# Crewed deep-sea research submersible

**Who and why**
- Our marine institute's own submersible team builds, runs and repairs the boats. It needs two a year.
- Scientists must see, sample and film the seabed themselves, with no tether to the ship.

**On a dive**
- Carries a pilot and two observers. Each can look out ahead.
- Works at 2,000 m (200 bar). The hull passes a 250 bar proof test, and its calculated collapse pressure is at least 1.6 times the working pressure.
- Dives for 8 hours, with 72 hours of life support in reserve.
- Makes 0.8 m/s ahead, turns on the spot, and climbs or sinks under power.
- Hovers neutral and level.
- Lifts an 80 kg object (weighed in water) 1.5 m from the base of its manipulator.
- Brings home 900 N of samples and tools in an open basket.

**If things go wrong**
- Surfaces with no electric power.
- Frees itself, also without power, if a propulsion unit or a gripper is caught.

**Ship and hangar**
- At most 7.2 m long, 3.6 m wide and 3.8 m high over everything, manipulators folded.
- At most 13 t in air.
- Stands on a flat deck without a cradle.
- Hangs from one shackle with a 60 mm pin. The lifting point takes 240 kN with the line 15 degrees off plumb.
- Charges from the ship's 120 V DC supply.

**Conditions**
- Salt water, near freezing at depth, and strong sun on deck.
- The team services it with hand tools. The main battery comes out without cutting.

---

**What the sea and the lift line ask**

The sea presses with 20 MPa on anything that holds air. The lift is the other large load: 240 kN is twice the weight of an 11.8 t boat, and at 15 degrees it pulls 62 kN sideways. Air spaces are therefore few and round. Nearly everything else floods or is filled with oil.

**1. One sphere for the crew**

The sphere is 2,050 mm across with a 31.75 mm wall. Membrane stress is 20 × 1025² / (2 × 1009 × 31.75) = 328 MPa. A cylinder of that diameter needs about 63 mm for the same stress. It would weigh 0.9 of the water it displaces, against 0.7 for the sphere's shell, and leave little to float the rest.

The shell is certified hull steel of 690 MPa yield, which can be welded after hardening. Six plates, two crowns and four petals, are formed hot between dies, then quenched and tempered singly. A quenched closed sphere would lose its roundness. The crowns' axis dips 10 degrees, which keeps the seams clear of the welded rings.

**2. Three windows and one way in**

Three acrylic viewports, 93 mm thick, sit on 90 degree cones that run on past their inner faces, so the sea can press them in. Clear view is 152 mm each. The hatch passes 500 mm and bears metal to metal. A handwheel on each side works its three dogs. A trunk rises 520 mm above the sill to keep waves out.

**3. Lift from foam, not from air**

Seven syntactic foam modules weigh 1.72 t. At 385 kg/m³ they displace 4.5 m³, a net lift of about 2.9 t. Three HDPE tanks are blown only at the surface. Two small spheres take seawater for fine trim.

**4. A frame that floods**

The frame is welded from S355 tube, mostly 100 mm square. A sealed, air-filled tube with 10 mm walls would see about 640 MPa in its flat sides (20 × 80² / 12, over 10² / 6), so the tubes flood, drain and carry zinc anodes. The boat hangs from the middle of a solid 100 mm beam. Four ribs stay its eye. Just above them the eye carries about 200 MPa, 160 in bending and 40 in tension. Two bolted diagonals hang the stern from the lifting station.

**5. Two thrusters that tilt**

Separate vertical thrusters would add motors, leads and width. Instead, one 60 mm shaft tilts both pods through 90 degrees. Running them at different speeds steers. Each motor gives 30 N m at 1,200 rpm, for an estimated 700 N of thrust.

**6. The battery is also the trim weight**

Ten 12 V, 330 Ah monoblocs store 39.6 kWh and weigh 1,350 kg. They stand in an oil-filled aluminium box at sea pressure; a pressure sphere round the same cells would be over 1.4 m across, and the frame's rails leave 0.9 m. The box slides 235 mm on acetal runners to level the boat.

**7. Hydraulics for slow, strong work**

| Axis | Needs | Has |
|---|---|---|
| Main shoulder | 785 N × 1.82 m + 0.5 kN m for the arm = 1.9 kN m | 2.4 |
| Main elbow | 785 N × 0.97 m + 0.15 = 0.9 kN m | 1.2 |
| Wrist pitch | 785 N × 0.49 m + 0.04 = 0.43 kN m | 0.6 |
| Wrist yaw | 785 N × 0.36 m = 0.28 kN m | 0.6 |
| Basket lift | 900 N × 1.05 m + 0.3 = 1.25 kN m | 1.95 |
| Thruster tilt | two pods of about 45 kg, under 0.1 m off the shaft: 0.09 kN m | 17.7 kN × 0.071 m = 1.25 |
| Battery shift | friction and a 15 degree slope, about 10 kN | 17 kN |

Closed valves hold every hydraulic axis. The arms are titanium plate, light and proof against seawater. A second arm holds on while the main one works.

**8. Coming home without power**

A hand pump in the cabin parts the studs of three steel weights, 102, 102 and 181 kg. The port one is dropped to hover; the other two still weigh about 247 kg in water. The same pump sheds both thrusters or both claws, whose hoses and plugs pull apart and shut.

**9. A skin that may shrink**

The fairings are ASA, formed from sheet, 10 mm thick and 9 on the sail. On a dive ASA shrinks about 0.37 % against steel: 5.2 mm over the 1.4 m between a side panel's screws. Each long panel is clamped to the frame at one station and slides 6 mm each way on sleeves at the others. Tanks and sponson foam are held likewise.

**Making, at two boats a year**
- Tubes and bars: sawn, drilled and welded, with no special tooling.
- Flat metal pieces: cut from sheet and plate, 3.04 to 38.1 mm thick. Weldments are dressed by hand and painted.
- Hull plates and coaming: forged between dies. The smaller hemispheres are spun. Seats are ground after welding and stress relief.
- Pins, motor shafts, caps and viewports: turned.
- Bought: cylinders, rotary actuators, pumps, valves, motors, batteries, cameras, foam, connectors.

**Cables and hoses**
- Five penetrators and five pipes cross the hull through one welded plate. Each pipe has a stop valve inside.
- Rotary actuators pass oil and leads through their shafts. Elsewhere slack loops follow the joints.
- Air, oil and oxygen inlets all differ, so none can be confused.

**Assembly and service**
1. Weld the frame; fit the middle tank from behind, then the tilt shaft and machinery from the side.
2. Bolt on the diagonals, then the side tanks.
3. Bring in the finished crew sphere from ahead; fit the hatch.
4. Raise the battery box from below. It leaves the same way with the boat raised, once the thrusters, sponsons, side and after fairings, the foam along the sides and the runners are off and its cylinder and leads are undone. The boat is first set down on two steel stands that come with it, one along each skid, so that nobody works beneath it on the hook. They are 450 mm high and carry 100 kN each. The box, 0.72 m high with its bladders, then passes out aft under the 24 V battery, with 0.25 m left for a lift table. On the stands the boat is 3.90 m high, over the 3.8 m that ship and hangar allow, so this is done on the open deck, or with the gear off the sail, at 3.70 m.
5. Add the aft sphere, light bar, bow frame with arms and basket, and trim spheres.
6. Add foam, fairings, deck, thrusters and sail; weigh and trim.

**Check against the brief**
- Crew of three, each with a view: met, three viewports.
- 250 bar proof test: to be tested; membrane stress 410 MPa.
- Collapse at 1.6 times working pressure: not shown yet. With a yield of 690 MPa and a local radius 1.1 times nominal, it yields at 690 × 2 × 1009 × 31.75 / (1025² × 1.1) = 38.3 MPa, 1.9 times. A steel of 550 MPa would reach only 1.5. Nobody should dive in it until test bars, hardened with each plate, have proved the 690 MPa. Nor is yield the whole answer: a shell this thick buckles somewhat below that pressure. Its collapse pressure has to be worked out before release, and so do those of the windows, hatch, gland plate and openings; under 32 MPa, the part must be thicker.
- 8 hours: to be tested. With 80 % of the charge used, the battery gives 4 kW on average.
- 72 hours' reserve: **missed**, for want of absorbent. The two cabin bottles hold 7,280 L of oxygen, 81 hours at 90 L/h, with 12,740 L more aft. The emergency battery runs the scrubber's fan for 80 hours only if it gives all its 960 Wh and feeds nothing else; cold cells give less, so a larger one has to be chosen. The absorbent is not yet sized; enough for three people over 80 hours must be worked out and stowed in the cabin, at some cost in lift: its weight eats into the 44 kg by which the last two weights outdo flooded trim spheres.
- 0.8 m/s, turning and climbing: to be tested. Estimated drag is 1.2 kN against 1.4 kN of thrust.
- Neutral and level: to be tested at weighing, with the basket empty. With 900 N in it, missed: pumping out all 72 kg of trim water leaves the boat 20 kg heavy, so it needs that much more lift from foam.
- 80 kg at 1.5 m: to be tested. With the object's centre between the jaws, every joint has the torque, and the arm reaches 1.9 m from its base, but the actuator at the base must also bear a tilting moment of about 2 kN m.
- 900 N basket: met on lifting torque.
- Surfacing and shedding without power: to be tested. With a full basket and flooded trim spheres, the last two weights aren't enough: 203 + 92 − 247 leaves 48 kg too much. Shedding both thrusters takes off another 61 kg, a bare margin, so heavier weights, with foam to match, have to be worked out.
- Size: met, 6.37 × 3.19 × 3.45 m with the basket at its farthest and the aerials, against 7.2 × 3.6 × 3.8 m.
- Mass: met, 11.8 t of the 13 t allowed.
- Standing on deck: met, on two skids.
- 60 mm pin: met, 66 mm hole. 240 kN: to be tested on the whole frame; eye and beam stay near 200 MPa.
- 120 V charging: met for the main battery with a step-up charger, which comes with the boat and stands on the ship. Ten 12 V lead-acid monoblocs need about 144 V for a full charge. At 50 A that is 7.2 kW, or about 67 A from the ship's supply at 90 % efficiency. The 24 V battery under the stern and the emergency battery still lack a charger and a way to connect it; both have to be worked out.
- Battery out without cutting: met.
- Service with hand tools: met, for the thruster motors with a hand-screwed puller and sleeves that come with the boat. Their rotors and bearings are pressed on. The rotor's 0.04 mm of interference grips its 20 mm land with about 112 MPa, so it takes 0.15 × 112 × π × 32 × 20 = 34 kN to move; a bearing takes about 3 kN. The puller's two M16 screws give 34 kN at about 55 N m each, and its slotted plate, 8 mm thick, fits behind the rotor.
- Salt, cold and sun: to be tested.

**Trade-offs I accept**
- The hatch sill stands only about 80 mm above calm water, so the crew boards on the ship's deck. For an emergency exit at sea, air bags held under water along both sides must lift it further; their volume has to be worked out.
- Level trim uses 70 of the 117 mm of forward battery travel, which leaves little for bow-down work.
- Gas trapped in the cells uses up the battery's oil reserve, so it must rest after charging. What escapes is hydrogen, which can explode under the fairings, so the vents of the box, and of the 24 V lead-acid battery under the stern, must be piped to open air while the two charge and rest. How the pipes run past the sliding box and out through the fairings has to be worked out.
- The hull's seats are bare steel and must be kept greased.

The model that follows doesn't yet have the absorbent, the larger emergency battery, the heavier weights, the added foam, the air bags, the vent pipes or the means to charge the two 24 V batteries. Each of them holds up its release. The stands, the step-up charger and the puller aren't in its parts list either, and must be ordered or made with the boat.

design.py (build123d, millimetres) builds the pieces and their assembly, and ends with product, the parts list, where each made piece names the folder of its shop programs. Its other words: bodies: what moves as one, the first standing still; joins: how the copies of a body hold; joints: a tree, each at 0 in the pose drawn; stops: copies that meet at the end of a range; loops: pins that close a linkage; cables: drawn only; order: each copy with the way it comes from, and how far; show: about six seconds of the product at work; carries: the load of its use; yearly: how many are made in a year; spec: the ratings, loads, sizes and flows of such a product; drives: what moves each axis; tools: tool points with their payload; balances: it walks, flies, swims or balances. Part 1 of 6:

FILE: design.py
"""Class research submersible for a crew of three and 2,000 m. x runs aft from the centre of the crew sphere, y to starboard, z up from the skid soles."""

import functools
import math

from build123d import *


BASE = (Align.CENTER, Align.CENTER, Align.MIN)
SIDES = (-1, 1)  # port, starboard
CUT = Mode.SUBTRACT
KEEP = Mode.INTERSECT


def sin(angle):
    return math.sin(math.radians(angle))


def cos(angle):
    return math.cos(math.radians(angle))


def tan(angle):
    return math.tan(math.radians(angle))


def frame_at(origin, z_dir, x_dir=None):
    """The place whose z axis is z_dir."""
    return Plane(origin=origin, x_dir=x_dir, z_dir=z_dir).location


def spot(place, *point):
    """Where a point of a placed piece lies."""
    return (place * Pos(*point)).position


def way(place, *direction):
    """Where a direction of a placed piece points."""
    return spot(place, *direction) - place.position


def circle_of(radius, count, start=0):
    return [(radius * cos(start + 360 * k / count), radius * sin(start + 360 * k / count)) for k in range(count)]


def corners(length, width):
    return [(i * length / 2, j * width / 2) for i in SIDES for j in SIDES]


def span(x0, x1, y0, y1, z0, z1):
    """A block between two limits along each axis."""
    return Solid.make_box(x1 - x0, y1 - y0, z1 - z0, Plane((x0, y0, z0)))


def rod(d, start, end):
    """A round body from one point to another."""
    run = Vector(end) - Vector(start)
    return Solid.make_cylinder(d / 2, run.length, Plane(origin=start, z_dir=run))


def hexagon(flats, z0, z1):
    return Solid.extrude(Face(Wire.make_polygon([(x, y, z0) for x, y in circle_of(flats / 2 / cos(30), 6)])), (0, 0, z1 - z0))


def upright(y):
    """The place of a plate that stands in the xz plane and reaches from y toward -y."""
    return Pos(0, y, 0) * Rot(90, 0, 0)


def pair(gap, thickness):
    """The places of two upright plates with a gap between them."""
    return [upright(-gap / 2), upright(gap / 2 + thickness)]


def facing(x):
    """The place of a plate that lies on the plane at x and faces along +x."""
    return Plane.YZ.offset(x).location


FLIP = Rot(180, 0, 0)
UNION, UNION_STUD, UNION_HEIGHT = 14, 12, 24  # fluid ports are DIN 3852 M14 x 1.5
SIGNAL_STUD, POWER_STUD, GLAND_STUD = 16, 26, 25  # the threads of the bulkhead connectors and the cable glands
FINE_PITCH = {UNION: 1.5, POWER_STUD: 1.5, GLAND_STUD: 1.5}
PITCH = {3: 0.5, 4: 0.7, 5: 0.8, 6: 1, 8: 1.25, 10: 1.5, 12: 1.75, 16: 2, 20: 2.5, 24: 3, **FINE_PITCH}
CLEAR = {3: 3.4, 4: 4.5, 5: 5.5, 6: 6.6, 8: 9, 10: 11, 12: 13.5, 16: 17.5, 20: 22, 24: 25}
T5, T6, T8, T10, T13, T16, T19, T32, T38 = 4.76, 6.35, 7.94, 9.53, 12.7, 15.88, 19.05, 31.75, 38.1  # stock plate


def bore(d, at, along, depth):
    """A plain hole from a point on a face."""
    return rod(d, at, Vector(at) + Vector(along).normalized() * depth)


def tapped(d, at, along, depth):
    """A blind thread, with its tap drill three pitches deeper."""
    core, end = round(d - PITCH[d], 1) / 2, depth + 3 * PITCH[d]
    outline = [(0, 0), (d / 2, 0), (d / 2, depth), (core, depth), (core, end), (0, end + core / tan(59))]
    return frame_at(at, along) * Solid.revolve(Face(Wire.make_polygon([(r, 0, z) for r, z in outline])), 360, Axis.Z)


def fluid_port(at, depth, along=(0, 0, -1)):
    """A thread for a union, a valve or a plug, in from a face and drilled on through."""
    return [bore(UNION, at, along, UNION_STUD + 3), bore(UNION - PITCH[UNION], at, along, depth)]


def double_port(x, y, top, thickness):
    """A way through a wall, with a thread at each end."""
    return [*fluid_port((x, y, top), thickness), bore(UNION, (x, y, top - thickness), (0, 0, 1), UNION_STUD + 3)]


def belt(*posts):
    """The outline of a belt laid anticlockwise round posts (x, y) or (x, y, radius); a negative radius makes a hollow corner."""
    posts, runs, edges = [(Vector(p[0], p[1]), p[2] if len(p) > 2 else 0) for p in posts], [], []
    for (a, ra), (b, rb) in zip(posts, posts[1:] + posts[:1]):
        out = (b - a).normalized().rotate(Axis.Z, -math.degrees(math.acos((ra - rb) / (b - a).length)))
        runs.append((a + out * ra, b + out * rb))
    for (a, b), (c, _) in zip(runs, runs[1:] + runs[:1]):
        edges += [Edge.make_line(a, b), *([Edge.make_tangent_arc(b, b - a, c)] if (c - b).length > 1e-6 else [])]
    return Face(Wire(edges))


def oblong(x0, x1, y0, y1, r=0):
    return belt((x0 + r, y0 + r, r), (x1 - r, y0 + r, r), (x1 - r, y1 - r, r), (x0 + r, y1 - r, r))


def disc(d, x=0, y=0):
    return Pos(x, y) * Face(Wire.make_circle(d / 2))


def discs(d, centres):
    return [disc(d, x, y) for x, y in centres]


def plate(outline, thickness, windows=(), holes=()):
    """A flat piece on z = 0: its outline less its windows, then holes from any side."""
    with BuildPart() as piece:
        with BuildSketch():
            add(outline)
            if windows:
                add(list(windows), mode=CUT)
        extrude(amount=thickness)
        if holes:
            add(list(holes), mode=CUT)
    return piece.part


def arc_centre(start, end):
    """The centre of the rounded edge from start to end = (r, z, radius)."""
    chord = Vector(end[:2]) - Vector(start[:2])
    centre = Vector(start[:2]) + chord / 2 + chord.normalized().rotate(Axis.Z, 90) * math.sqrt(end[2] ** 2 - chord.length ** 2 / 4)
    return centre.X, centre.Y


def profile_edge(start, end):
    a, b = Vector(start[:2]), Vector(end[:2])
    if len(end) == 2:
        return Edge.make_line(a, b)
    centre = Vector(arc_centre(start, end))
    return Edge.make_three_point_arc(a, centre + ((a + b) / 2 - centre).normalized() * end[2], b)


def turned(profile, holes=()):
    """A profile of (radius, z) revolved about z, less its holes; a third number rounds the edge that ends there."""
    with BuildPart() as piece:
        with BuildSketch(Plane.XZ):
            add(Face(Wire([profile_edge(a, b) for a, b in zip(profile, profile[1:] + profile[:1]) if math.dist(a[:2], b[:2]) > 1e-6])))
        revolve(axis=Axis.Z)
        if holes:
            add(list(holes), mode=CUT)
    return piece.part


def ring(outer, inner, z0, z1, edge=0):
    """The profile of a ring or a disc, with chamfered edges."""
    r, c = outer / 2, edge
    outside = [(r - c, z0), (r, z0 + c), (r, z1 - c), (r - c, z1)] if c else [(r, z0), (r, z1)]
    return outside + ([(inner / 2 + c, z1), (inner / 2, z1 - c), (inner / 2, z0 + c), (inner / 2 + c, z0)] if c and inner else [(inner / 2, z1), (inner / 2, z0)])


def groove(outer, root, z0, z1):
    return turned(ring(outer + 2, root, z0, z1))


def sawn(section, length, mitres=(0, 0), holes=()):
    """Stock along z, cut at 0 and at length; a mitre leans the cut toward x."""
    with BuildPart() as piece:
        with BuildSketch(Plane.XY.offset(-300)):
            if "d" in section:
                Circle(section["d"] / 2)
                if "wall" in section:
                    Circle(section["d"] / 2 - section["wall"], mode=CUT)
            elif "wall" in section:
                RectangleRounded(section["w"], section["h"], section["r"])
                RectangleRounded(section["w"] - 2 * section["wall"], section["h"] - 2 * section["wall"], section["r"] - section["wall"], mode=CUT)
            else:
                Rectangle(section["w"], section["h"])
        extrude(amount=length + 600)
        split(bisect_by=Plane((0, 0, 0), z_dir=(-sin(mitres[0]), 0, cos(mitres[0]))), keep=Keep.TOP)
        split(bisect_by=Plane((0, 0, length), z_dir=(-sin(mitres[1]), 0, cos(mitres[1]))), keep=Keep.BOTTOM)
        if holes:
            add(list(holes), mode=CUT)
    return piece.part


def strut(start, end, face):
    """A member between two faces with the normal face: its place, its length and its mitre."""
    run, face = Vector(end) - Vector(start), Vector(face)
    along = run.normalized()
    face = face if face.dot(along) > 0 else -face
    return frame_at(start, along, along * face.dot(along) - face), run.length, along.get_angle(face)


def unit(bodies, holes=()):
    """The outside of a bought unit."""
    with BuildPart() as piece:
        add(list(bodies))
        if holes:
            add(list(holes), mode=CUT)
    return piece.part


def mirrored(shape):
    with BuildPart() as piece:
        add(shape)
        mirror(about=Plane.XZ, mode=Mode.REPLACE)
    return piece.part


# ---------------------------------------------------------------- fairings
SKIN, SAIL_SKIN = 10, 9
SEAM, BOND = 3, 0.18  # gaps between two panels: screwed, and bonded
FAR = 5000
DECK_Z = 2570
BOW_X, BROAD_X, DECK_END_X = -1610, 620, 1780
BOW_HALF, BROAD_HALF, DECK_END_HALF = 1150, 1410, 1100
BOW_CORNER, BROAD_R, EDGE_R, SIDE_DRAFT = 420, 1500, 110, 3
CHINE_Z, CHINE_STEP, CHINE_SLOPE, SKIRT_Z = 2120, 4, 38, 1760
RISE_X, RISE_SLOPE = -120, 33  # the deep bow rises to the shallow sponson
SPONSON_FLOOR, SPONSON_INSET = 85, 250
BOND_Z = CHINE_Z  # the upper and lower mouldings are bonded here
BOW_SEAM_X, DECK_INNER = -640, 485
NOSE_X, NOSE_Z, NOSE_R, NOSE_DRAFT, NOSE_DROP, CREASE_R = -1410, CHINE_Z, 410, 8, 4, 50
TAIL_X, TAIL_SEAM_X, TAIL_TOP_Z, TAIL_BOND_Z, TAIL_FOOT_Z = 3060, 2500, 2490, 2030, 1130
SIDE_FOOT_Z, SIDE_TOP_Z = 990, 2100
WAIST_FORE = dict(half=1055, low=1460, high=1780, bilge=1055, shoulder=900)
WAIST_AFT = dict(half=850, low=1640, high=1760, bilge=800, shoulder=500)
SHOULDER_SLOPE, TOP_EDGE_R, BILGE_END = 30, 150, 60
BAND = 3  # degrees; the large domes are made as narrow conical bands
WAIST_TAPER = math.degrees(math.atan2(WAIST_FORE["half"] - WAIST_AFT["half"], TAIL_X))
SAIL_X, SAIL_R, SAIL_TOP_Z, SAIL_NECK_Z, SAIL_FOOT_R, SAIL_BLEND = 55, 455, 3250, 2780, 760, 150
PROW_X, PROW_R, PROW_KNEE_Z, PROW_RAKE = -600, 90, 2990, 42


def deck_plan(inset, z):
    """The deck's outline, drawn in by inset. Its two large curves run in short facets, which the edge radius blends."""
    fore = math.degrees(math.atan2(BROAD_HALF - BOW_HALF, BROAD_X - BOW_X))
    aft = math.degrees(math.atan2(DECK_END_HALF - BROAD_HALF, DECK_END_X - BROAD_X))
    half = []
    for x, y, radius, start, end, facets in ((BOW_X, BOW_HALF, BOW_CORNER, 90, fore, 6), (BROAD_X, BROAD_HALF, BROAD_R, fore, aft, 4), (DECK_END_X, DECK_END_HALF, inset, aft, -90, 1)):
        middle, reach, step = (start + end) / 2, radius / cos((start - end) / 2), (end - start) / facets
        r = (radius - inset) / cos(step / 2)
        half += [(x + reach * sin(middle) - r * sin(start + step * (k + 0.5)), y - reach * cos(middle) + r * cos(start + step * (k + 0.5))) for k in range(facets)]
    return [(x, -y, z) for x, y in half] + [(x, y, z) for x, y in half[::-1]]


def faceted(rings):
    """A solid with flat faces through outlines that have the same number of corners."""
    walls = [Face(Wire.make_polygon([a[k - 1], a[k], b[k], b[k - 1]])) for a, b in zip(rings, rings[1:]) for k in range(len(a))]
    return Solid(Shell([Face(Wire.make_polygon(rings[0])), *walls, Face(Wire.make_polygon(rings[-1]))])).fix()


def deck_rings(step=0):
    """The outlines of the deck's edge, the chine and the skirt, less the edge radius."""
    top, low = DECK_Z - EDGE_R, SKIRT_Z + 45
    return [deck_plan(EDGE_R + (top - CHINE_Z) * tan(SIDE_DRAFT), top), deck_plan(EDGE_R + step, CHINE_Z), deck_plan(EDGE_R + CHINE_STEP + (CHINE_Z - low) * tan(CHINE_SLOPE), low)]


def blended(body, bulge, radius):
    """A body with a bulge, and a blend where the two meet."""
    with BuildPart() as piece:
        add(body)
        add(bulge)
        fillet([e for e in piece.edges() if all(max(s.shell().distance_to(e @ t) for t in (0.3, 0.7)) < 0.01 for s in (body, bulge))], radius)
    return piece.part


@functools.cache
def bow_body(wall=0):
    """The deep bow with its round nose; with a wall, the room inside them."""
    brow = DECK_Z - EDGE_R - NOSE_Z - NOSE_DROP
    with BuildPart() as nose:
        with BuildSketch(Plane.XZ):
            with BuildLine():
                chin = CenterArc((0, 0), NOSE_R - wall, -90, 90 + NOSE_DRAFT)
                edge = CenterArc(((NOSE_R - EDGE_R - brow * sin(NOSE_DRAFT)) / cos(NOSE_DRAFT), brow), EDGE_R - wall, NOSE_DRAFT, 90 - NOSE_DRAFT)
                Line(chin @ 1, edge @ 0)
                Polyline(edge @ 1, (0, brow + EDGE_R - wall), chin @ 0)
            make_face()
        revolve(axis=Axis.Z)
    return blended(faceted(deck_rings()).offset_3d([], EDGE_R - wall, kind=Kind.ARC), Pos(NOSE_X, 0, NOSE_Z) * nose.part, CREASE_R + wall)


@functools.cache
def deck_body(wall=0):
    """The sponsons, to which the bow rises."""
    shallow = faceted([*deck_rings()[:2], deck_plan(EDGE_R + SPONSON_INSET, CHINE_Z - SPONSON_FLOOR)])
    deep = faceted(deck_rings(CHINE_STEP)[1:]).split(Plane(origin=(RISE_X, 0, SKIRT_Z + 45), z_dir=(-sin(RISE_SLOPE), 0, cos(RISE_SLOPE))), Keep.TOP)
    with BuildPart() as body:
        for core in (deep, shallow):
            add(core.offset_3d([], EDGE_R - wall, kind=Kind.ARC))
    return body.part


def waist_section(wall, half, low, high, bilge, shoulder):
    """Half of the after body's section as (y, z), from the bilge up to the flat top."""
    points = [(half - bilge + (bilge - wall) * cos(a), low - (bilge - wall) * sin(a)) for a in range(BILGE_END, -1, -BAND)]
    points += [(half - shoulder + (shoulder - wall) * cos(a), high + (shoulder - wall) * sin(a)) for a in range(0, SHOULDER_SLOPE + 1, BAND)]
    rise = TAIL_TOP_Z - TOP_EDGE_R - high
    centre = half - shoulder + (shoulder - TOP_EDGE_R - rise * sin(SHOULDER_SLOPE)) / cos(SHOULDER_SLOPE)
    return points + [(centre + (TOP_EDGE_R - wall) * cos(a), high + rise + (TOP_EDGE_R - wall) * sin(a)) for a in range(SHOULDER_SLOPE, 91, 2 * BAND)]


@functools.cache
def after_body(wall=0):
    """The waist, lofted from the crew sphere to the tail, and the round tail."""
    fore, aft = waist_section(wall, **WAIST_FORE), waist_section(wall, **WAIST_AFT)
    lead = 0.05  # the loft runs on past the panels' front edge
    fore = [(y + (y - v) * lead, z + (z - w) * lead) for (y, z), (v, w) in zip(fore, aft)]
    with BuildPart() as body:
        for x, half in ((-lead * TAIL_X, fore), (TAIL_X, aft)):
            with BuildSketch(Plane.YZ.offset(x)):
                Polygon(*half, *[(-y, z) for y, z in half[::-1]], align=None)
        loft(ruled=True)
        with BuildSketch(Plane.YZ.offset(TAIL_X)):
            Polygon((0, aft[0][1]), *aft, (0, aft[-1][1]), align=None)
        revolve(axis=Axis((TAIL_X, 0, 0), (0, 0, -1)), revolution_arc=180)
    return body.part


@functools.cache
def sail_body(wall=0):
    """The round sail with its flared foot and its prow."""
    r, flare = SAIL_R - wall, math.degrees(math.atan2(SAIL_FOOT_R - SAIL_R, SAIL_NECK_Z - DECK_Z))
    blend_z, top, under = SAIL_NECK_Z + SAIL_BLEND * tan(flare / 2), SAIL_TOP_Z + 100, DECK_Z - 40
    blend = [(SAIL_R + SAIL_BLEND - (SAIL_BLEND + wall) * cos(a), blend_z - (SAIL_BLEND + wall) * sin(a)) for a in (flare, flare / 2, 0)]
    foot = (blend[0][0] + (blend[0][1] - under) * tan(flare), under)
    cheek = SAIL_R - PROW_R - 6
    root = (-cheek * cheek / -PROW_X, cheek * math.sqrt(1 - (cheek / PROW_X) ** 2))
    wedge = [(PROW_X, 0), (root[0], -root[1]), (0, -root[1] + 60), (0, root[1] - 60), root]
    prow = Solid.extrude(Face(Wire.make_polygon([(x, y, top) for x, y in wedge])), (0, 0, SAIL_NECK_Z - 100 - top))
    prow = prow.split(Plane(origin=(PROW_X, 0, PROW_KNEE_Z), z_dir=(cos(PROW_RAKE), 0, sin(PROW_RAKE))), Keep.TOP)
    with BuildPart() as tower:
        with BuildSketch(Plane.XZ):
            with BuildLine():
                ThreePointArc(*blend)
                Polyline(blend[2], (r, top + 200), (0, top + 200), (0, under), foot, blend[0])
            make_face()
        revolve(axis=Axis.Z)
    return blended(tower.part, prow.offset_3d([], PROW_R - wall, kind=Kind.ARC), CREASE_R + wall)


CHINE_PLACE = Pos(0, WAIST_FORE["half"] + SEAM, 0) * Rot(0, 0, -WAIST_TAPER)
# Each moulding: the body that it is cut from, and its limits x0, x1, y0, y1, z0, z1.
PANELS = {
    "bow_hood": (bow_body, (-FAR, BOW_SEAM_X - SEAM, -FAR, FAR, BOND_Z, FAR)),
    "bow_chine": (bow_body, (-FAR, BOW_SEAM_X - SEAM, -FAR, FAR, SKIRT_Z, BOND_Z - BOND)),
    "sponson_top": (deck_body, (BOW_SEAM_X + SEAM, FAR, DECK_INNER, FAR, BOND_Z, FAR)),
    "sponson_chine": (lambda wall: deck_body(wall).transform_shape(Matrix(CHINE_PLACE.inverse().wrapped.Transformation())), (BOW_SEAM_X + SEAM, FAR, 0, FAR, SKIRT_Z, BOND_Z - BOND)),
    "side_fairing": (after_body, (0, TAIL_SEAM_X, 0, FAR, SIDE_FOOT_Z, SIDE_TOP_Z)),
    "after_hood": (after_body, (DECK_END_X + 2 * SEAM, TAIL_SEAM_X, -FAR, FAR, SIDE_TOP_Z + SEAM, FAR)),
    "tail_top": (after_body, (TAIL_SEAM_X + SEAM, FAR, -FAR, FAR, TAIL_BOND_Z, FAR)),
    "tail_side": (after_body, (TAIL_SEAM_X + SEAM, FAR, BOND / 2, FAR, TAIL_FOOT_Z, TAIL_BOND_Z - BOND)),
    "sail_front": (sail_body, (-FAR, -SEAM, -FAR, FAR, DECK_Z + BOND, SAIL_TOP_Z)),
    "sail_back": (sail_body, (SEAM, FAR, -FAR, FAR, DECK_Z + BOND, SAIL_TOP_Z)),
}


def panel_wall(name):
    return SAIL_SKIN if PANELS[name][0] is sail_body else SKIN


@functools.cache
def bare_panel(name):
    body, limits = PANELS[name]
    with BuildPart() as panel:
        add(body(0))
        add(span(*limits), mode=KEEP)
        add(body(panel_wall(name)), mode=CUT)
    return panel.part


def waist_place(x, facet, share, side=1):
    """A place on the outside of the waist, with z along the normal and x running aft: share of the way up that facet."""
    ends = []
    for at, sizes in ((0, WAIST_FORE), (TAIL_X, WAIST_AFT)):
        (y0, z0), (y1, z1) = waist_section(0, **sizes)[facet:facet + 2]
        ends.append((Vector(at, side * (y0 + (y1 - y0) * share), z0 + (z1 - z0) * share), Vector(0, side * (y1 - y0), z1 - z0)))
    aft = ends[1][0] - ends[0][0]
    normal = ends[0][1].cross(aft).normalized() * side
    return frame_at(ends[0][0] + aft * (x / TAIL_X), normal, aft - normal * aft.dot(normal))


def flank_place(x, z, side=1):
    """A place on the flat flank of a sponson, forward of its widest point."""
    flare = math.degrees(math.atan2(BROAD_HALF - BOW_HALF, BROAD_X - BOW_X))
    out = Vector(-sin(flare), side * cos(flare), 0)
    core = Vector(x, side * (BOW_HALF + (x - BOW_X) * tan(flare)), z) - out * (EDGE_R + (z - CHINE_Z) * tan(SIDE_DRAFT))
    normal = out * cos(SIDE_DRAFT) + Vector(0, 0, sin(SIDE_DRAFT))
    return frame_at(core + normal * EDGE_R, normal, (cos(flare), side * sin(flare), 0))


WASHERS = {8: (8.4, 24, 2), 10: (10.5, 30, 2.5), 12: (13, 37, 3)}  # ISO 7093, under every head that bears on plastic
# Against the steel, ASA shrinks 0.37 % at depth and grows 0.25 % in the sun: 5.2 at most between two screws. So each long panel is clamped at one station only.
# Its other screws are done up on sleeves, which stand in slots or wide holes, and it slides under their washers
SLEEVE_PROUD = 0.6  # more than a formed wall scatters, so that no washer clamps its panel
SLIDE, PANEL_SLEEVE, PANEL_WASHER = 6, (8.4, 12, SKIN + SLEEVE_PROUD), (8.4, 40, 2)


def skin_holes(places, d=CLEAR[8]):
    return [bore(d, spot(p, 0, 0, 2), way(p, 0, 0, -1), SKIN + 4) for p in places]


def slot(x, y):
    """Lets a panel slide fore and aft on a sleeve."""
    return belt(*[(x + s * SLIDE, y, PANEL_SLEEVE[1] / 2 + 0.25) for s in SIDES])


def panel(name, screws=(), windows=(), sliding=()):
    with BuildPart() as piece:
        add(bare_panel(name))
        if screws or windows:
            add([*skin_holes(screws), *skin_holes(sliding, PANEL_SLEEVE[1] + 2 * SLIDE), *windows], mode=CUT)
    return piece.part


def make_panel_sleeve():
    hole, outside, length = PANEL_SLEEVE
    return turned(ring(outside, hole, 0, length))


def make_panel_washer():
    hole, outside, thickness = PANEL_WASHER
    return turned(ring(outside, hole, 0, thickness))


FORE_X, AFT_X, RAIL_Y = 990, 2400, 500  # the frame's two stations and its rails
TILT_X, TILT_Z, POD_Y = 1080, 1750, 1410
DECK_BEAM_XS, DECK_SCREW_YS, DECK_SCREW_PITCH = (BOW_SEAM_X, 560, 1500), (450, 900), 80
BROW_Y, HANGER_Y, BROW_SCREW_XS, BOW_FOAM_XS = 150, 90, (-950, -1380), (-880, -1300)
DECK_SCREWS = [(x + i * DECK_SCREW_PITCH / 2, s * y) for x in DECK_BEAM_XS for i in SIDES for s in SIDES for y in DECK_SCREW_YS]
HOOD_SCREWS = [Pos(BROW_SCREW_XS[1], s * BROW_Y, DECK_Z) for s in SIDES]
HOOD_SLIDES = [Pos(x, y, DECK_Z) for x, y in DECK_SCREWS if x < BOW_SEAM_X] + [Pos(BROW_SCREW_XS[0], s * BROW_Y, DECK_Z) for s in SIDES]
UPRIGHT_FACET = BILGE_END // BAND
SHOULDER_FACET = UPRIGHT_FACET + SHOULDER_SLOPE // BAND + 1
STAYS = {"Fore stay": (FORE_X + 28, UPRIGHT_FACET, 0.2), "Aft stay": (AFT_X + 22, UPRIGHT_FACET, 0.2), "Fore bilge stay": (FORE_X + 25, UPRIGHT_FACET - 9, 0.5), "Aft bilge stay": (AFT_X + 20, UPRIGHT_FACET - 13, 0.5)}
WALKWAY_Y, WALKWAY_SCREW_XS = 90, (1850, 2415)
WALKWAY_SLIDES, WALKWAY_SCREWS = ([Pos(x, s * WALKWAY_Y, TAIL_TOP_Z) for s in SIDES] for x in WALKWAY_SCREW_XS)
STRAP_PITCH, STRAP_X = 70, TAIL_SEAM_X + SEAM / 2
VENT_X, VENT_Z, VENT_SIZE, VENT_SCREWS = 280, 2305, 240, corners(210, 210)
SHAFT_WINDOW = (TILT_X - 215, TILT_X + 15, TILT_Z - 85, TILT_Z + 85)  # measured along the tapering side
SERVICE_SLOTS = ((40, 270, 1610, 1680), (40, 270, 1470, 1520), (0, 110, 1725, 1795), (2270, 2315, 1450, 1610))
HAND_HOLE, SIDE_DRAIN, LASHING_HOLES = disc(150, 1850, 1270), (2250, UPRIGHT_FACET - 6, 0.5), [(1150, UPRIGHT_FACET - 10, 0.5), (2280, UPRIGHT_FACET - 13, 0.5)]


def side_straps(side):
    return [waist_place(STRAP_X, UPRIGHT_FACET, share, side) for share in (0.27, 0.81)]


def hood_straps():
    top = [Pos(STRAP_X, s * 220, TAIL_TOP_Z) for s in SIDES]
    return top + [waist_place(STRAP_X, SHOULDER_FACET, 0.6, s) for s in SIDES]


def strap_screws(straps, end):
    return [p * Pos(end * STRAP_PITCH / 2, 0, 0) for p in straps]


def side_screws(side):
    """The one that clamps the fairing, the one in its slot, and the two at its bilge."""
    return [waist_place(*STAYS[name], side) for name in ("Aft stay", "Fore stay", "Fore bilge stay", "Aft bilge stay")]


def side_windows():
    """In the plane of the fairing's flat side."""
    x, _, z = (Rot(0, 0, WAIST_TAPER) * side_screws(1)[1]).position
    return [oblong(*limits, 20) for limits in (SHAFT_WINDOW, *SERVICE_SLOTS)] + [slot(x, z)]


def through_side(outline):
    return Rot(0, 0, -WAIST_TAPER) * upright(1200) * Solid.extrude(outline, (0, 0, 600))


def sponson_screws(side, sliding=False):
    """The pair on the middle beam clamps it; the others stand in slots."""
    return [Pos(x, y, DECK_Z) for x, y in DECK_SCREWS if x > BOW_SEAM_X and side * y > DECK_INNER and sliding == (abs(x - DECK_BEAM_XS[1]) > DECK_SCREW_PITCH)]


def bow_screws(y, z):
    """On the flat of the bow on both sides of the nose, above the chine or below it."""
    lean = SIDE_DRAFT if z > CHINE_Z else -math.degrees(math.atan(tan(CHINE_SLOPE) + CHINE_STEP / (CHINE_Z - SKIRT_Z - 45)))
    x = BOW_X + EDGE_R + (z - CHINE_Z) * tan(lean) - EDGE_R / cos(lean)
    return [frame_at((x, s * y, z), (-cos(lean), 0, sin(lean))) for s in SIDES]


BROW_SCREWS, CHIN_SCREWS = bow_screws(460, 2390) + bow_screws(490, 2180), bow_screws(490, 2010)


def make_bow_hood():
    return panel("bow_hood", HOOD_SCREWS + BROW_SCREWS, sliding=HOOD_SLIDES)


def make_bow_chine():
    return panel("bow_chine", CHIN_SCREWS)


@functools.cache
def make_starboard_sponson():
    """Deck edge and flank, with the holes through which the fairing floods and vents."""
    vent = flank_place(VENT_X, VENT_Z)
    floods = [bore(40, spot(vent, 55 * i, 55 * j, 2), way(vent, 0, 0, -1), SKIN + 4) for i in (-1, 0, 1) for j in (-1, 0, 1)]
    threads = [bore(4, spot(vent, x, y, 2), way(vent, 0, 0, -1), SKIN + 4) for x, y in VENT_SCREWS]
    slots = [Solid.extrude(place * Pos(0, 0, 2) * slot(0, 0), (0, 0, -SKIN - 4)) for place in sponson_screws(1, True)]
    return panel("sponson_top", sponson_screws(1), floods + threads + slots)


def make_port_sponson():
    return mirrored(make_starboard_sponson())


def make_starboard_chine():
    return panel("sponson_chine")


def make_port_chine():
    return mirrored(make_starboard_chine())


def side_fairing(openings):
    """The side of the waist, with the window for the thruster shaft, three slots for hoses and one that floods it."""
    clamped, _, *bilge = side_screws(1)
    return panel("side_fairing", [clamped, *strap_screws(side_straps(1), -1)], [*map(through_side, side_windows()), *openings], bilge)


def make_starboard_fairing():
    """It has a hand hole, and over each leg a hole for a lashing; those are drilled round, since the router can't reach them"""
    return side_fairing([through_side(HAND_HOLE), *skin_holes([waist_place(*where) for where in LASHING_HOLES], 50)])


def make_port_fairing():
    """It has a drain under its flooding slot."""
    return mirrored(side_fairing(skin_holes([waist_place(*SIDE_DRAIN)], 25)))


def make_after_hood():
    return panel("after_hood", strap_screws(hood_straps(), -1) + WALKWAY_SCREWS, sliding=WALKWAY_SLIDES)


def make_tail_top():
    return panel("tail_top", strap_screws(hood_straps(), 1))


@functools.cache
def make_starboard_quarter():
    return panel("tail_side", strap_screws(side_straps(1), 1))


def make_port_quarter():
    return mirrored(make_starboard_quarter())


def make_seam_strap():
    """Joins two panels behind their seam"""
    return plate(oblong(-52, 52, -16, 16, 6), T10, discs(8, [(s * STRAP_PITCH / 2, 0) for s in SIDES]))


def make_vent_grille():
    slots = [oblong(x - 27, x + 27, y - 4, y + 4, 3) for x in (-62, 0, 62) for y in range(-88, 89, 16)]
    return plate(oblong(-VENT_SIZE / 2, VENT_SIZE / 2, -VENT_SIZE / 2, VENT_SIZE / 2, 6), 3.04, slots + discs(CLEAR[4], VENT_SCREWS))


HATCH_WELL, HATCH_WELL_X, EYE_SLOT, DECK_LEAD_X = 800, 30, (FORE_X - 110, FORE_X + 110, -150, 150), -470
DECK_TOP = DECK_Z - SKIN + T10


def make_deck_plate():
    screws = [(x, y) for x, y in DECK_SCREWS if x > BOW_SEAM_X and abs(y) < DECK_INNER]
    outline = oblong(BOW_SEAM_X + SEAM, DECK_END_X, SEAM - DECK_INNER, DECK_INNER - SEAM, 5)
    return plate(outline, T10, [disc(HATCH_WELL, HATCH_WELL_X), disc(30, DECK_LEAD_X), oblong(*EYE_SLOT, 20), *discs(CLEAR[8], screws)])


TREAD_LENGTH, TREAD_WIDTH, DECK_MAT = 480, 80, (-1460, -830, -240, 240)


def make_tread():
    return plate(oblong(-TREAD_LENGTH / 2, TREAD_LENGTH / 2, -TREAD_WIDTH / 2, TREAD_WIDTH / 2, 8), 2)


def make_deck_mat():
    """On the foredeck, where the swimmer kneels; its holes clear four of the hood's screws."""
    return plate(oblong(*DECK_MAT, 15), 2, discs(PANEL_WASHER[1] + SLIDE, [(x, s * BROW_Y) for x in BROW_SCREW_XS for s in SIDES]))


SAIL_FLARE = math.degrees(math.atan2(SAIL_NECK_Z - DECK_Z, SAIL_FOOT_R - SAIL_R))
SAIL_BLOCK_R, SAIL_BLOCK_ANGLES, SAIL_BLOCK_BAR = 630, (20, 160, 200, 340), dict(type="rect", w=40, h=30)
SAIL_BLOCK_HEIGHT = (SAIL_FOOT_R - SAIL_BLOCK_R) * tan(SAIL_FLARE) - SAIL_SKIN / cos(SAIL_FLARE) + (SKIN - T10) - 0.1
# Gear on the sail: the centre and radius of the wall that it is screwed to, its bearing, and whether it stands outside.
SAIL_GEAR = {"Telephone transducer": (PROW_X, PROW_R, 180, False), "Tracking beacon": (0, SAIL_R, 118, False), "Whip aerial": (0, SAIL_R, 100, False), "Radio aerial": (0, SAIL_R, 248, False), "Strobe beacon": (0, SAIL_R, 260, True)}
GEAR_Z, GEAR_PITCH, GEAR_PAD = SAIL_TOP_Z - 90, 80, 20


def sail_screw(angle):
    block = Rot(0, 0, angle) * Pos(SAIL_BLOCK_R, 0, DECK_TOP + SAIL_BLOCK_HEIGHT)
    return block * Rot(0, SAIL_FLARE, 0) * Pos(0, 0, SAIL_SKIN + 0.1 * cos(SAIL_FLARE))


def gear_place(x, radius, angle, outside):
    """The pad of a piece of gear: x points away from the wall."""
    inner = math.sqrt((radius - SAIL_SKIN) ** 2 - (GEAR_PAD / 2) ** 2)
    return Pos(x, 0, GEAR_Z) * Rot(0, 0, angle) * (Pos(radius, 0, 0) if outside else Pos(inner, 0, 0) * Rot(0, 0, 180))


def gear_screws(x, radius, angle, outside):
    head = math.sqrt((radius - SAIL_SKIN) ** 2 - (WASHERS[8][1] / 2) ** 2) if outside else radius
    return [Pos(x, 0, GEAR_Z + s * GEAR_PITCH / 2) * Rot(0, 0, angle) * Pos(head, 0, 0) * Rot(0, -90 if outside else 90, 0) for s in SIDES]


# Two trunks, welded above and below the deck plate, carry the sail and keep waves off the hatch to 520 over its sill
# With the tanks blown and the trim spheres dry, the sill stands 80 above calm water; the crew boards and leaves on the ship's deck.
TRUNK_BORE, TRUNK_TOP_Z, WELL_BORE, WELL_FOOT_Z, WELL_CORD, WELL_SEAL_Z = 882, 3060, 888, 2400, 20, 2393.5
TRUNK_SCREWS = [Rot(0, 0, angle) * Pos(SAIL_R, 0, z) * Rot(0, 90, 0) for angle in (72, 108, 252, 288) for z in (2880, 3020)]


def sail_screws(end):
    """Those of the front (-1) or the back (1): into the blocks, and through the trunk."""
    return [place for place in [*map(sail_screw, SAIL_BLOCK_ANGLES), *TRUNK_SCREWS] if end * place.position.X > 0]


def make_sail_front():
    return panel("sail_front", sail_screws(-1) + [p for g in SAIL_GEAR.values() for p in gear_screws(*g)])


def make_sail_back():
    return panel("sail_back", sail_screws(1))


def make_upper_trunk():
    """Rolled from sheet, with one welded seam."""
    holes = [Pos(0, 0, -DECK_TOP) * place * bore(CLEAR[8], (0, 0, 0), (0, 0, -1), 20) for place in TRUNK_SCREWS]
    return turned(ring(TRUNK_BORE + 2 * T5, TRUNK_BORE, 0, TRUNK_TOP_Z - DECK_TOP), holes)


def make_lower_trunk():
    """Stands on a seal on the hull. Its two holes drain it and let it flood for the dive, but are too small to pass a wave."""
    return turned(ring(WELL_BORE + 2 * T5, WELL_BORE, 0, DECK_Z - SKIN - WELL_FOOT_Z), [rod(25, (-WELL_BORE, 0, 25), (WELL_BORE, 0, 25))])


def make_trunk_seal():
    return o_ring(WELL_BORE + T5 - WELL_CORD, WELL_CORD)


def make_sail_block():
    """Welded to the deck plate, under the flare of the sail"""
    return sawn(SAIL_BLOCK_BAR, SAIL_BLOCK_HEIGHT, (0, -SAIL_FLARE), [tapped(8, (0, 0, SAIL_BLOCK_HEIGHT), (-sin(SAIL_FLARE), 0, -cos(SAIL_FLARE)), 17)])


def sail_gear(stand_off, *steps):
    """Upright gear on a pad: steps of (diameter, from z, to z)."""
    pad = span(0, stand_off, -GEAR_PAD / 2, GEAR_PAD / 2, -60, 60)
    return unit([pad, *[rod(d, (stand_off, 0, a), (stand_off, 0, b)) for d, a, b in steps]], [bore(8, (0, 0, s * GEAR_PITCH / 2), (1, 0, 0), 17) for s in SIDES])


def make_telephone_transducer():
    return sail_gear(60, (50, -70, 100), (170, 100, 190), (90, 190, 220), (140, 220, 290))


def make_tracking_beacon():
    return sail_gear(45, (45, -70, 100), (120, 100, 190))


def make_whip_aerial():
    return sail_gear(35, (36, -70, 230), (10, 230, 290))


def make_radio_aerial():
    return sail_gear(35, (26, -70, 290))


def make_strobe_beacon():
    return sail_gear(72, (115, -330, -280), (100, -280, 120), (130, 120, 190), (80, 190, 290))


# ---------------------------------------------------------------- pressure spheres
# Each shell and ring is quenched and tempered by itself, before welding; the flat rings are cut from plate that comes so. The lugs and posts are S355, as rolled.
# Test bars that go through the same heat prove each piece's yield of 690 MPa.
# The seams are welded with preheat, low heat input and a low-hydrogen filler of matching strength, and are tested by X-ray and ultrasound.
# A closed weldment is only stress relieved, at 550 C, below its tempering heat; its seats are finished after that.
# Templates then prove that no local radius of a sphere is over 1.1 times the drawn one, and it is proof-tested at 250 bar.
# The plates are drawn as welded, with their double-V grooves filled; the seats have no Monel overlay and are kept greased
HULL_HRC, HULL_DIP = 22, 10  # the crowns' axis dips so far, which keeps their seams clear of every ring
CREW_Z, CREW_R, CREW_WALL, CROWN_ANGLE = 1460, 1025, T32, 51
PORT_DIP, PORT_BEARING, PORT_FACE, PORT_RING_D, PORT_CLEAR, PORT_OUTER = 20, 35, 1065, 390, 152, 330
PORT_THICK, PORT_LAND, PORT_RING_LENGTH, PORT_CREEP, PORT_SCREWS = 100, 11, 108, 7, circle_of(181, 12, 15)
PORT_PLAY, PORT_CORD, PORT_REBATE_D, PORT_REBATE, PORT_BACK_UP, PORT_GASKET, PORT_SQUEEZE = 0.8, 5, 322, 8, 2, 6, 1.2
CREW = Pos(0, 0, CREW_Z)
HULL = frame_at((0, 0, CREW_Z), (-cos(HULL_DIP), 0, -sin(HULL_DIP)), (-sin(HULL_DIP), 0, cos(HULL_DIP)))  # z runs out through the bow crown
STERN = HULL * FLIP
PORTS = [CREW * Rot(0, 0, 180 + a) * Rot(0, 90 + PORT_DIP, 0) * Pos(0, 0, PORT_FACE) for a in (0, PORT_BEARING, -PORT_BEARING)]
GLAND_PLATE = CREW * Rot(0, 45, 0) * Pos(0, 0, CREW_R + 10)
GLAND_PLATE_D, GLAND_PLATE_THICK = 330, 60
GLANDS = dict(zip(("weights", "thrusters", "power", "sail", "depth", "aft can", "fore can", "oxygen", "claws", "bow"), [*circle_of(105, 9, 20), (0, 0)]))
RELEASE_PIPES = ("weights", "thrusters", "claws")
HULL_PIPES = (*RELEASE_PIPES, "oxygen", "depth")
PIPE_PORTS, PENETRATORS = [GLANDS[name] for name in HULL_PIPES], [at for name, at in GLANDS.items() if name not in HULL_PIPES]
COAMING_D, COAMING_Z0, COAMING_WAIST, SEAT_Z, HATCH_CLEAR, SEAT_D = 684, 2340, 2430, 2520, 500, 660
GASKET, SQUEEZE = 3, 0.5
WELD_GAP = 0.06
AFT_CENTRE, AFT_R, AFT_WALL, ACCESS_D, ACCESS_BORE, ACCESS_FACE, ACCESS_SCREWS = (3000, 0, 1700), 630, T19, 412, 324, 640, circle_of(185, 8, 22.5)
TRIM_Y, TRIM_Z, TRIM_R, TRIM_WALL, TRIM_BOSS_D, TRIM_FACE, TRIM_SCREWS = 560, 2160, 330, T13, 130, 355, circle_of(48, 4, 45)


def meridian(radius, end=90):
    """A sphere's outline as (r, z), from its pole to the angle end."""
    corner = radius / cos(BAND / 2)
    return [(0, radius), *[(corner * sin(a + BAND / 2), corner * cos(a + BAND / 2)) for a in range(0, end, BAND)], (radius * sin(end) if end < 180 else 0, radius * cos(end))]


@functools.cache
def crew_shell():
    return turned(meridian(CREW_R, 180) + meridian(CREW_R - CREW_WALL, 180)[::-1])


def bevel(d, top, depth, angle):
    """The cone on which a ring is welded in, as (r, z) from inside out: the ring sits in the shell like a plug, and its opening has draft"""
    return [(d / 2 - depth * tan(angle), top - depth), (d / 2, top)]


def hull_openings(own, places, seam):
    """Openings for welded rings, in the coordinates of the plate that lies at own."""
    (r0, z0), (r1, z1) = seam
    return [own.inverse() * place * turned([(0, z0), (r0 + WELD_GAP, z0), (r1 + WELD_GAP, z1), (r1 + WELD_GAP, z1 + 100), (0, z1 + 100)]) for place in places]


PORT_BEVEL, GLAND_BEVEL, HATCH_BEVEL = bevel(PORT_RING_D, -56, 32, 40), bevel(GLAND_PLATE_D, -21, GLAND_PLATE_THICK - 21, 40), bevel(COAMING_D, 0, 36, 20)
PORT_OPENINGS = hull_openings(HULL, PORTS, PORT_BEVEL)
GLAND_OPENINGS = hull_openings(STERN, [GLAND_PLATE], GLAND_BEVEL)
HATCH_OPENINGS = hull_openings(HULL, [Pos(0, 0, COAMING_WAIST)], HATCH_BEVEL)


def hull_plate(region, openings=()):
    """One of the two crowns and four petals of the crew sphere, shaped hot between dies; no machine takes a whole hemisphere to cut its openings"""
    with BuildPart() as piece:
        add(crew_shell())
        add(region, mode=KEEP)
        for opening in openings:
            add(opening, mode=CUT)
    return piece.part


def crown_region():
    """The seams are square to the shell."""
    return turned([(0, WELD_GAP), (FAR * sin(CROWN_ANGLE), FAR * cos(CROWN_ANGLE) + WELD_GAP), (0, FAR)])


def petal_region():
    band = turned([(0, 0), *[(FAR * sin(CROWN_ANGLE), s * FAR * cos(CROWN_ANGLE)) for s in SIDES]])
    return band & Pos(WELD_GAP, 0, 0) * Rot(0, 0, -45) * span(0, FAR, 0, FAR, -FAR, FAR)


def make_bow_crown():
    return hull_plate(crown_region(), PORT_OPENINGS)


def make_stern_crown():
    return hull_plate(crown_region(), GLAND_OPENINGS)


def make_hatch_petal():
    return hull_plate(petal_region(), HATCH_OPENINGS)


def make_petal():
    return hull_plate(petal_region())


def seat_ring(outer, inner, length, face=0, hole=0):
    """The profile of a chamfered ring under z = 0, with stock for grinding on its face and in its hole."""
    r, b = outer / 2, inner / 2
    inside = [(b + 1 + face, face), (b - hole, -1 - hole), (b - hole, 1 + hole - length), (b + 1, -length)] if inner else [(0, face), (0, -length)]
    return [(r - 1, -length), (r, 1 - length), (r, -1), (r - 1 - face, face), *inside]


def port_seat(stock=0):
    """The land and the cone, from outside in."""
    return [(PORT_OUTER / 2 - stock, -1 - stock), (PORT_OUTER / 2 - stock, -PORT_LAND), (PORT_CLEAR / 2 - stock, -PORT_THICK), (PORT_CLEAR / 2 - stock, -PORT_RING_LENGTH)]


def port_ring_profile(stock=0):
    foot = PORT_BEVEL[0][0]
    return [(foot - 1, -PORT_RING_LENGTH), (foot, 1 - PORT_RING_LENGTH), *PORT_BEVEL, *ring(PORT_RING_D, 0, 0, 0, 1)[2:4], (PORT_OUTER / 2 + 1, 0), *port_seat(stock)]


VIEWPORT = [(0, PORT_CREEP - PORT_THICK), (PORT_CLEAR / 2 + PORT_CREEP, PORT_CREEP - PORT_THICK), (PORT_OUTER / 2 - PORT_PLAY, -PORT_LAND - PORT_PLAY), (PORT_OUTER / 2 - PORT_PLAY, -PORT_REBATE),
            (PORT_REBATE_D / 2, -PORT_REBATE), (PORT_REBATE_D / 2, -1), (PORT_REBATE_D / 2 - 1, 0), (0, 0)]


def make_port_ring():
    """The seat of a viewport: a 90 degree cone, 152 at its inner face."""
    return turned(port_ring_profile(), [tapped(8, (x, y, 0), (0, 0, -1), 20) for x, y in PORT_SCREWS])


def make_viewport():
    """The seat runs on past its inner face, so that the sea can press it in; the O-ring in its rebate slides with it, and its rim has room to swell."""
    return turned(VIEWPORT)


def make_port_seal():
    return o_ring(PORT_REBATE_D, PORT_CORD)


def make_back_up_ring():
    """Lies under the O-ring and closes the gap round the viewport's rim"""
    return turned(ring(PORT_OUTER - 0.04, PORT_REBATE_D, 0, PORT_BACK_UP))


def make_port_gasket():
    return plate(disc(PORT_RING_D), PORT_GASKET, [disc(PORT_OUTER - 30), *discs(CLEAR[8], PORT_SCREWS)])


def make_port_retainer():
    return plate(disc(PORT_RING_D), T13, [disc(PORT_OUTER - 30), *discs(CLEAR[8], PORT_SCREWS)])


def gland_plate_profile(stock=0):
    return [*GLAND_BEVEL, *seat_ring(GLAND_PLATE_D, 0, GLAND_PLATE_THICK, stock)[2:]]


def make_gland_plate():
    """Takes five penetrators, and five pipes that each have a stop valve inside"""
    pipes = [hole for x, y in PIPE_PORTS for hole in double_port(x, y, 0, GLAND_PLATE_THICK)]
    return turned(gland_plate_profile(), pipes + [bore(CLEAR[24], (x, y, 0), (0, 0, -1), GLAND_PLATE_THICK) for x, y in PENETRATORS])

def make_penetrator():
    return unit([rod(24, (0, 0, -GLAND_PLATE_THICK - 28), (0, 0, 0)), rod(56, (0, 0, 0), (0, 0, 22)), rod(40, (0, 0, 22), (0, 0, 60))])


# Radius, and height from the waist, where the dies part; the bore widens at the top for the dogs.
COAMING_FOOT, COAMING_TOP, COAMING_R = COAMING_Z0 - COAMING_WAIST, SEAT_Z - COAMING_WAIST, SEAT_D / 2 - 3
COAMING = [(260, COAMING_FOOT), (324, COAMING_FOOT), *HATCH_BEVEL, (COAMING_R, COAMING_TOP), (277, COAMING_TOP), (274, COAMING_TOP - 30), (254, 23), (252, 0)]


def make_coaming():
    """The hatch insert: it puts back the metal that the opening takes out. It is a forging, with 5 degrees of draft or more"""
    return turned(COAMING)


FACING = 2  # comes off the seat and the hatch ring after welding
LATCH_FACE_D, LATCH_FACING = 544, 0.4  # ground into the seat's underside
SEAT_TOP = SEAT_Z + T19
HATCH_D, HATCH_BORE, HATCH_Z, HATCH_SPIGOT_D = 620, 400, SEAT_TOP - FACING, 490
HATCH_TOP = HATCH_Z - FACING + T19
HATCH_CORD, GROOVE_D, GROOVE_WIDTH, GROOVE_DEPTH = 5, 596, 6.6, 4
SEAT_FACE_D = GROOVE_D + 2 * GROOVE_WIDTH
DOME_R, DOME_KNUCKLE, DOME_CROWN, DOME_WALL, DOME_HOLE = 275, 70, 490, T19, 140  # the skirt stands over the coaming
HINGE_X, HINGE_HEIGHT, HINGE_D, HINGE_HALF, HINGE_FOOT, HATCH_SWING = 365, 55, 80, 170, 12, 80
HINGE_Z, HINGE_SCREWS, LEAF_SCREWS = SEAT_TOP + HINGE_HEIGHT, corners(40, 300), [(-66, 72), (-130, 88)]
DOG_R, DOG_ANGLES = 222, (0, 120, 240)


def seat_outline():
    return disc(SEAT_D) + oblong(0, HINGE_X + HINGE_D / 2, -HINGE_HALF, HINGE_HALF, 10)


def make_hatch_seat():
    """The hatch bears on its sunk face metal to metal, and its tongue carries the hinge. The face and the track of the dogs beneath are ground after welding"""
    cuts = [turned(ring(SEAT_FACE_D, 0, T19 - FACING, T19)), turned(ring(LATCH_FACE_D, 0, 0, LATCH_FACING))]
    return plate(seat_outline(), T19, [disc(HATCH_CLEAR), *discs(12, [(HINGE_X + x, y) for x, y in HINGE_SCREWS])], cuts)


def make_hatch_seal():
    return o_ring(GROOVE_D, HATCH_CORD)


def make_hatch_ring():
    """The O-ring is stretched on to its outer step, which the seat closes to a groove. Step and land are ground in one set-up after welding, so the squeeze is 20 % all round"""
    steps = [groove(HATCH_D, HATCH_SPIGOT_D, 0, FACING), groove(HATCH_D, GROOVE_D, 0, FACING + GROOVE_DEPTH)]
    return plate(disc(HATCH_D), T19, [disc(HATCH_BORE), *discs(12, circle_of(DOG_R, len(DOG_ANGLES)))], steps)


def dome_meridian(wall):
    """The hatch dome's inside, or with a wall its outside: a crown, a knuckle and a short skirt."""
    turn, skirt = math.degrees(math.asin((DOME_R - DOME_KNUCKLE) / (DOME_CROWN - DOME_KNUCKLE))), 6
    crown = [((DOME_CROWN + wall) * sin(turn * k / 12), (DOME_CROWN + wall) * cos(turn * k / 12) - (DOME_CROWN - DOME_KNUCKLE) * cos(turn) + skirt) for k in range(13)]
    angles = [turn + (90 - turn) * k / 12 for k in range(1, 13)]
    return crown + [(DOME_R - DOME_KNUCKLE + (DOME_KNUCKLE + wall) * sin(a), (DOME_KNUCKLE + wall) * cos(a) + skirt) for a in angles] + [(DOME_R + wall, 0)]


def make_hatch_dome():
    return turned(dome_meridian(DOME_WALL) + dome_meridian(0)[::-1], [rod(DOME_HOLE, (0, 0, 0), (0, 0, 200))])


BOSS_THICK, BOSS_TOP = 43, HATCH_TOP + dome_meridian(0)[0][1] + 26
SPINDLE_D, SPINDLE_END, POST_R, SPOKE, VENT_AT = 25, 20, 55, 14, (0, -46)


def boss_profile(stock=0):
    return seat_ring(DOME_HOLE - 2 * WELD_GAP, SPINDLE_D, BOSS_THICK, hole=stock)


def make_hatch_boss():
    """The gland of the latch spindle, with the thread of the stop post on top and the equalising valve's port beneath"""
    return turned(boss_profile(), [tapped(8, (POST_R, 0, 0), (0, 0, -1), 15), *fluid_port((*VENT_AT, -BOSS_THICK), BOSS_THICK, (0, 0, 1))])


def make_hatch_arm():
    """About the hinge's axis: a fin on the ring and the dome."""
    under, tip = HATCH_TOP - HINGE_Z, DOME_R - 85 - HINGE_X
    dome = belt((-HINGE_X, under), *[(r - HINGE_X, z + under) for r, z in dome_meridian(DOME_WALL + WELD_GAP)[::-1]])
    outline = belt((tip, under), (HATCH_D / 2 - 2 - HINGE_X, under), *[(*p, 22) for p in LEAF_SCREWS], (tip, 90))
    return plate(outline, T19, [dome, *discs(CLEAR[12], LEAF_SCREWS)])


def make_hinge_base():
    """The two barrels hold the springs that balance the hatch, and the friction that keeps it where it is left."""
    r, top = HINGE_D / 2, HINGE_FOOT - HINGE_HEIGHT
    barrels = [body for y0, y1 in ((-125, -r - 0.5), (r + 0.5, 125)) for body in (rod(HINGE_D, (0, y0, 0), (0, y1, 0)), span(-25, 25, y0, y1, top, 0))]
    return unit([span(-r, r, -HINGE_HALF, HINGE_HALF, -HINGE_HEIGHT, top), rod(30, (0, -r - 1, 0), (0, r + 1, 0)), *barrels], [bore(CLEAR[12], (x, y, top), (0, 0, -1), HINGE_FOOT) for x, y in HINGE_SCREWS])


def make_hinge_leaf():
    """Its heel meets the base when the hatch stands open."""
    r = HINGE_D / 2
    arm = upright(r) * Solid.extrude(belt((0, 0, 30), *[(*p, 18) for p in LEAF_SCREWS]), (0, 0, r - T19 / 2))
    heel = Rot(0, -HATCH_SWING, 0) * span(10, 38, -r, r, HINGE_FOOT - HINGE_HEIGHT, -10)
    return unit([rod(HINGE_D, (0, -r, 0), (0, r, 0)), arm, heel], [rod(30.1, (0, -r, 0), (0, r, 0)), *[bore(12, (x, T19 / 2, z), (0, 1, 0), 24) for x, z in LEAF_SCREWS]])


# The latch
# A handwheel on each side of the hatch turns a crank. Its three links swing the dogs under the seat, and pass dead centre as the wheel meets its post.
# The ramps squeeze the seal with 3.8 kN for about 25 N m at the wheel.
DOG_Z, DOG_REACH, DOG_HUB, DOG_BORE, DOG_TAIL, DOG_TAIL_ANGLE, DOG_UNDONE = SEAT_Z + LATCH_FACING - 0.1 - T13, 43, 22, 20, 43, 74, 72
RAMP_START, RAMP_TURN, RAMP_SLOPE = 21, -30, 7
LATCH_CRANK, LATCH_LINK, LATCH_HUB, LATCH_PIN = 42, 196, 60, 6
WHEEL_D, WHEEL_HUB, WHEEL_PIN_Z, THRUST_WASHER, COLLAR_TOP, INNER_WHEEL_Z = 200, 34, 26, 1.5, 8, DOG_Z - 38
SPINDLE_GROOVES = [(SPINDLE_D, SPINDLE_D - 5, z, z + 4) for z in (-14, -26)]
CIRCLIP_GROOVE = (SPINDLE_D, 23.9, -BOSS_THICK - 1.5, -BOSS_THICK - 0.2)
SPINDLE_PIN_ZS = (COLLAR_TOP + WHEEL_PIN_Z, DOG_Z + T13 / 2 - BOSS_TOP, INNER_WHEEL_Z - WHEEL_PIN_Z - BOSS_TOP)
DOG_SHIM, DOG_UNDER, DOG_OVER = 1, 0.1, 0.7  # a dog bears on the washer under it; the room over it takes up the scatter of its plate
DOG_SPACER_TOP = HATCH_Z - FACING - DOG_SHIM - DOG_Z
DOG_SPACER = [(CLEAR[12] / 2, -DOG_UNDER), (DOG_BORE / 2 - 0.04, -DOG_UNDER), (DOG_BORE / 2 - 0.04, T13 + DOG_OVER), (DOG_HUB - 2, T13 + DOG_OVER), (DOG_HUB - 2, DOG_SPACER_TOP), (CLEAR[12] / 2, DOG_SPACER_TOP)]
DOG_PIN = (DOG_TAIL * cos(DOG_TAIL_ANGLE), DOG_TAIL * sin(DOG_TAIL_ANGLE))
TAIL_UNDONE = spot(Pos(DOG_R, 0, 0) * Rot(0, 0, DOG_UNDONE), *DOG_PIN, 0)
CRANK_UNDONE = TAIL_UNDONE.get_angle(Vector(1, 0)) + math.degrees(math.acos((LATCH_CRANK ** 2 + TAIL_UNDONE.length ** 2 - LATCH_LINK ** 2) / (2 * LATCH_CRANK * TAIL_UNDONE.length)))
SPOKE_STOP = math.degrees(math.asin((SPOKE + 10) / 2 / POST_R))  # from a spoke to the post that it touches
LATCH_SWING = round(DOG_ANGLES[1] - 2 * SPOKE_STOP, 2)


def spindle_profile():
    """From the top of the boss; the sea presses its collar on the thrust washer."""
    end, journal, foot, head, step = SPINDLE_END / 2 - 0.03, SPINDLE_D / 2 - 0.04, INNER_WHEEL_Z - WHEEL_HUB - BOSS_TOP, COLLAR_TOP + WHEEL_HUB, -BOSS_THICK - 6
    return [(0, foot), (end - 1, foot), (end, foot + 1), (end, step), (journal - 1, step), (journal, step + 1), (journal, THRUST_WASHER), (20, THRUST_WASHER), (20, COLLAR_TOP), (end, COLLAR_TOP), (end, head - 1), (end - 1, head), (0, head)]


def cross_hole(z, half):
    return rod(LATCH_PIN, (0, -half, z), (0, half, z))


def make_hatch_spindle():
    return turned(spindle_profile(), [groove(*sizes) for sizes in (*SPINDLE_GROOVES, CIRCLIP_GROOVE)] + [cross_hole(z, SPINDLE_END) for z in SPINDLE_PIN_ZS])


def make_spindle_seal():
    return o_ring(SPINDLE_GROOVES[0][1])


def make_thrust_washer():
    return turned(ring(44, 26, 0, THRUST_WASHER))


EXTERNAL_CIRCLIP_T = 1.2  # ring thickness
EXTERNAL_CIRCLIP_LUG = 4.4  # height of the lugs, across the ring
EXTERNAL_CIRCLIP_B = 3  # ring's width opposite the gap
EXTERNAL_CIRCLIP_HOLE = 2  # plier holes
EXTERNAL_CIRCLIP_WIDE = 4  # width of a lug, along the ring
EXTERNAL_CIRCLIP_GROOVE = 23.9  # groove diameter
EXTERNAL_CIRCLIP_GAP = 4.2  # gap between the lugs, fitted


def make_external_circlip_ring():
    inner = EXTERNAL_CIRCLIP_GROOVE / 2  # it sits on the groove's floor
    across = EXTERNAL_CIRCLIP_GAP / 2 + EXTERNAL_CIRCLIP_WIDE / 2  # from the middle to a plier hole
    with BuildPart() as ring:
        with BuildSketch() as flat:
            with Locations((0, 0.2 * EXTERNAL_CIRCLIP_B)):
                Circle(inner + 0.8 * EXTERNAL_CIRCLIP_B)  # off centre: the ring thins towards its lugs
            with Locations((-across, -0.6 * inner), (across, -0.6 * inner)):
                Rectangle(EXTERNAL_CIRCLIP_WIDE, inner + EXTERNAL_CIRCLIP_LUG, align=(Align.CENTER, Align.MAX))
            Circle(inner + EXTERNAL_CIRCLIP_LUG, mode=Mode.INTERSECT)
            Circle(inner, mode=Mode.SUBTRACT)
            Rectangle(EXTERNAL_CIRCLIP_GAP, inner + 2 * EXTERNAL_CIRCLIP_LUG, align=(Align.CENTER, Align.MAX), mode=Mode.SUBTRACT)
            fillet(flat.vertices(), 0.15 * EXTERNAL_CIRCLIP_B)
            down = math.sqrt((inner + EXTERNAL_CIRCLIP_LUG - EXTERNAL_CIRCLIP_HOLE) ** 2 - across**2)
            with Locations((-across, -down), (across, -down)):
                Circle(EXTERNAL_CIRCLIP_HOLE / 2, mode=Mode.SUBTRACT)  # for the pliers
        extrude(amount=EXTERNAL_CIRCLIP_T)
    return ring.part


def make_handwheel():
    rim = WHEEL_D / 2 - 10
    spokes = [Rot(0, 0, a) * span(0, rim, -SPOKE / 2, SPOKE / 2, 6, 16) for a in DOG_ANGLES]
    return unit([rod(40, (0, 0, 0), (0, 0, WHEEL_HUB)), *spokes, Pos(0, 0, 11) * Solid.make_torus(rim, 10)], [rod(SPINDLE_END, (0, 0, 0), (0, 0, WHEEL_HUB)), cross_hole(WHEEL_PIN_Z, 21)])
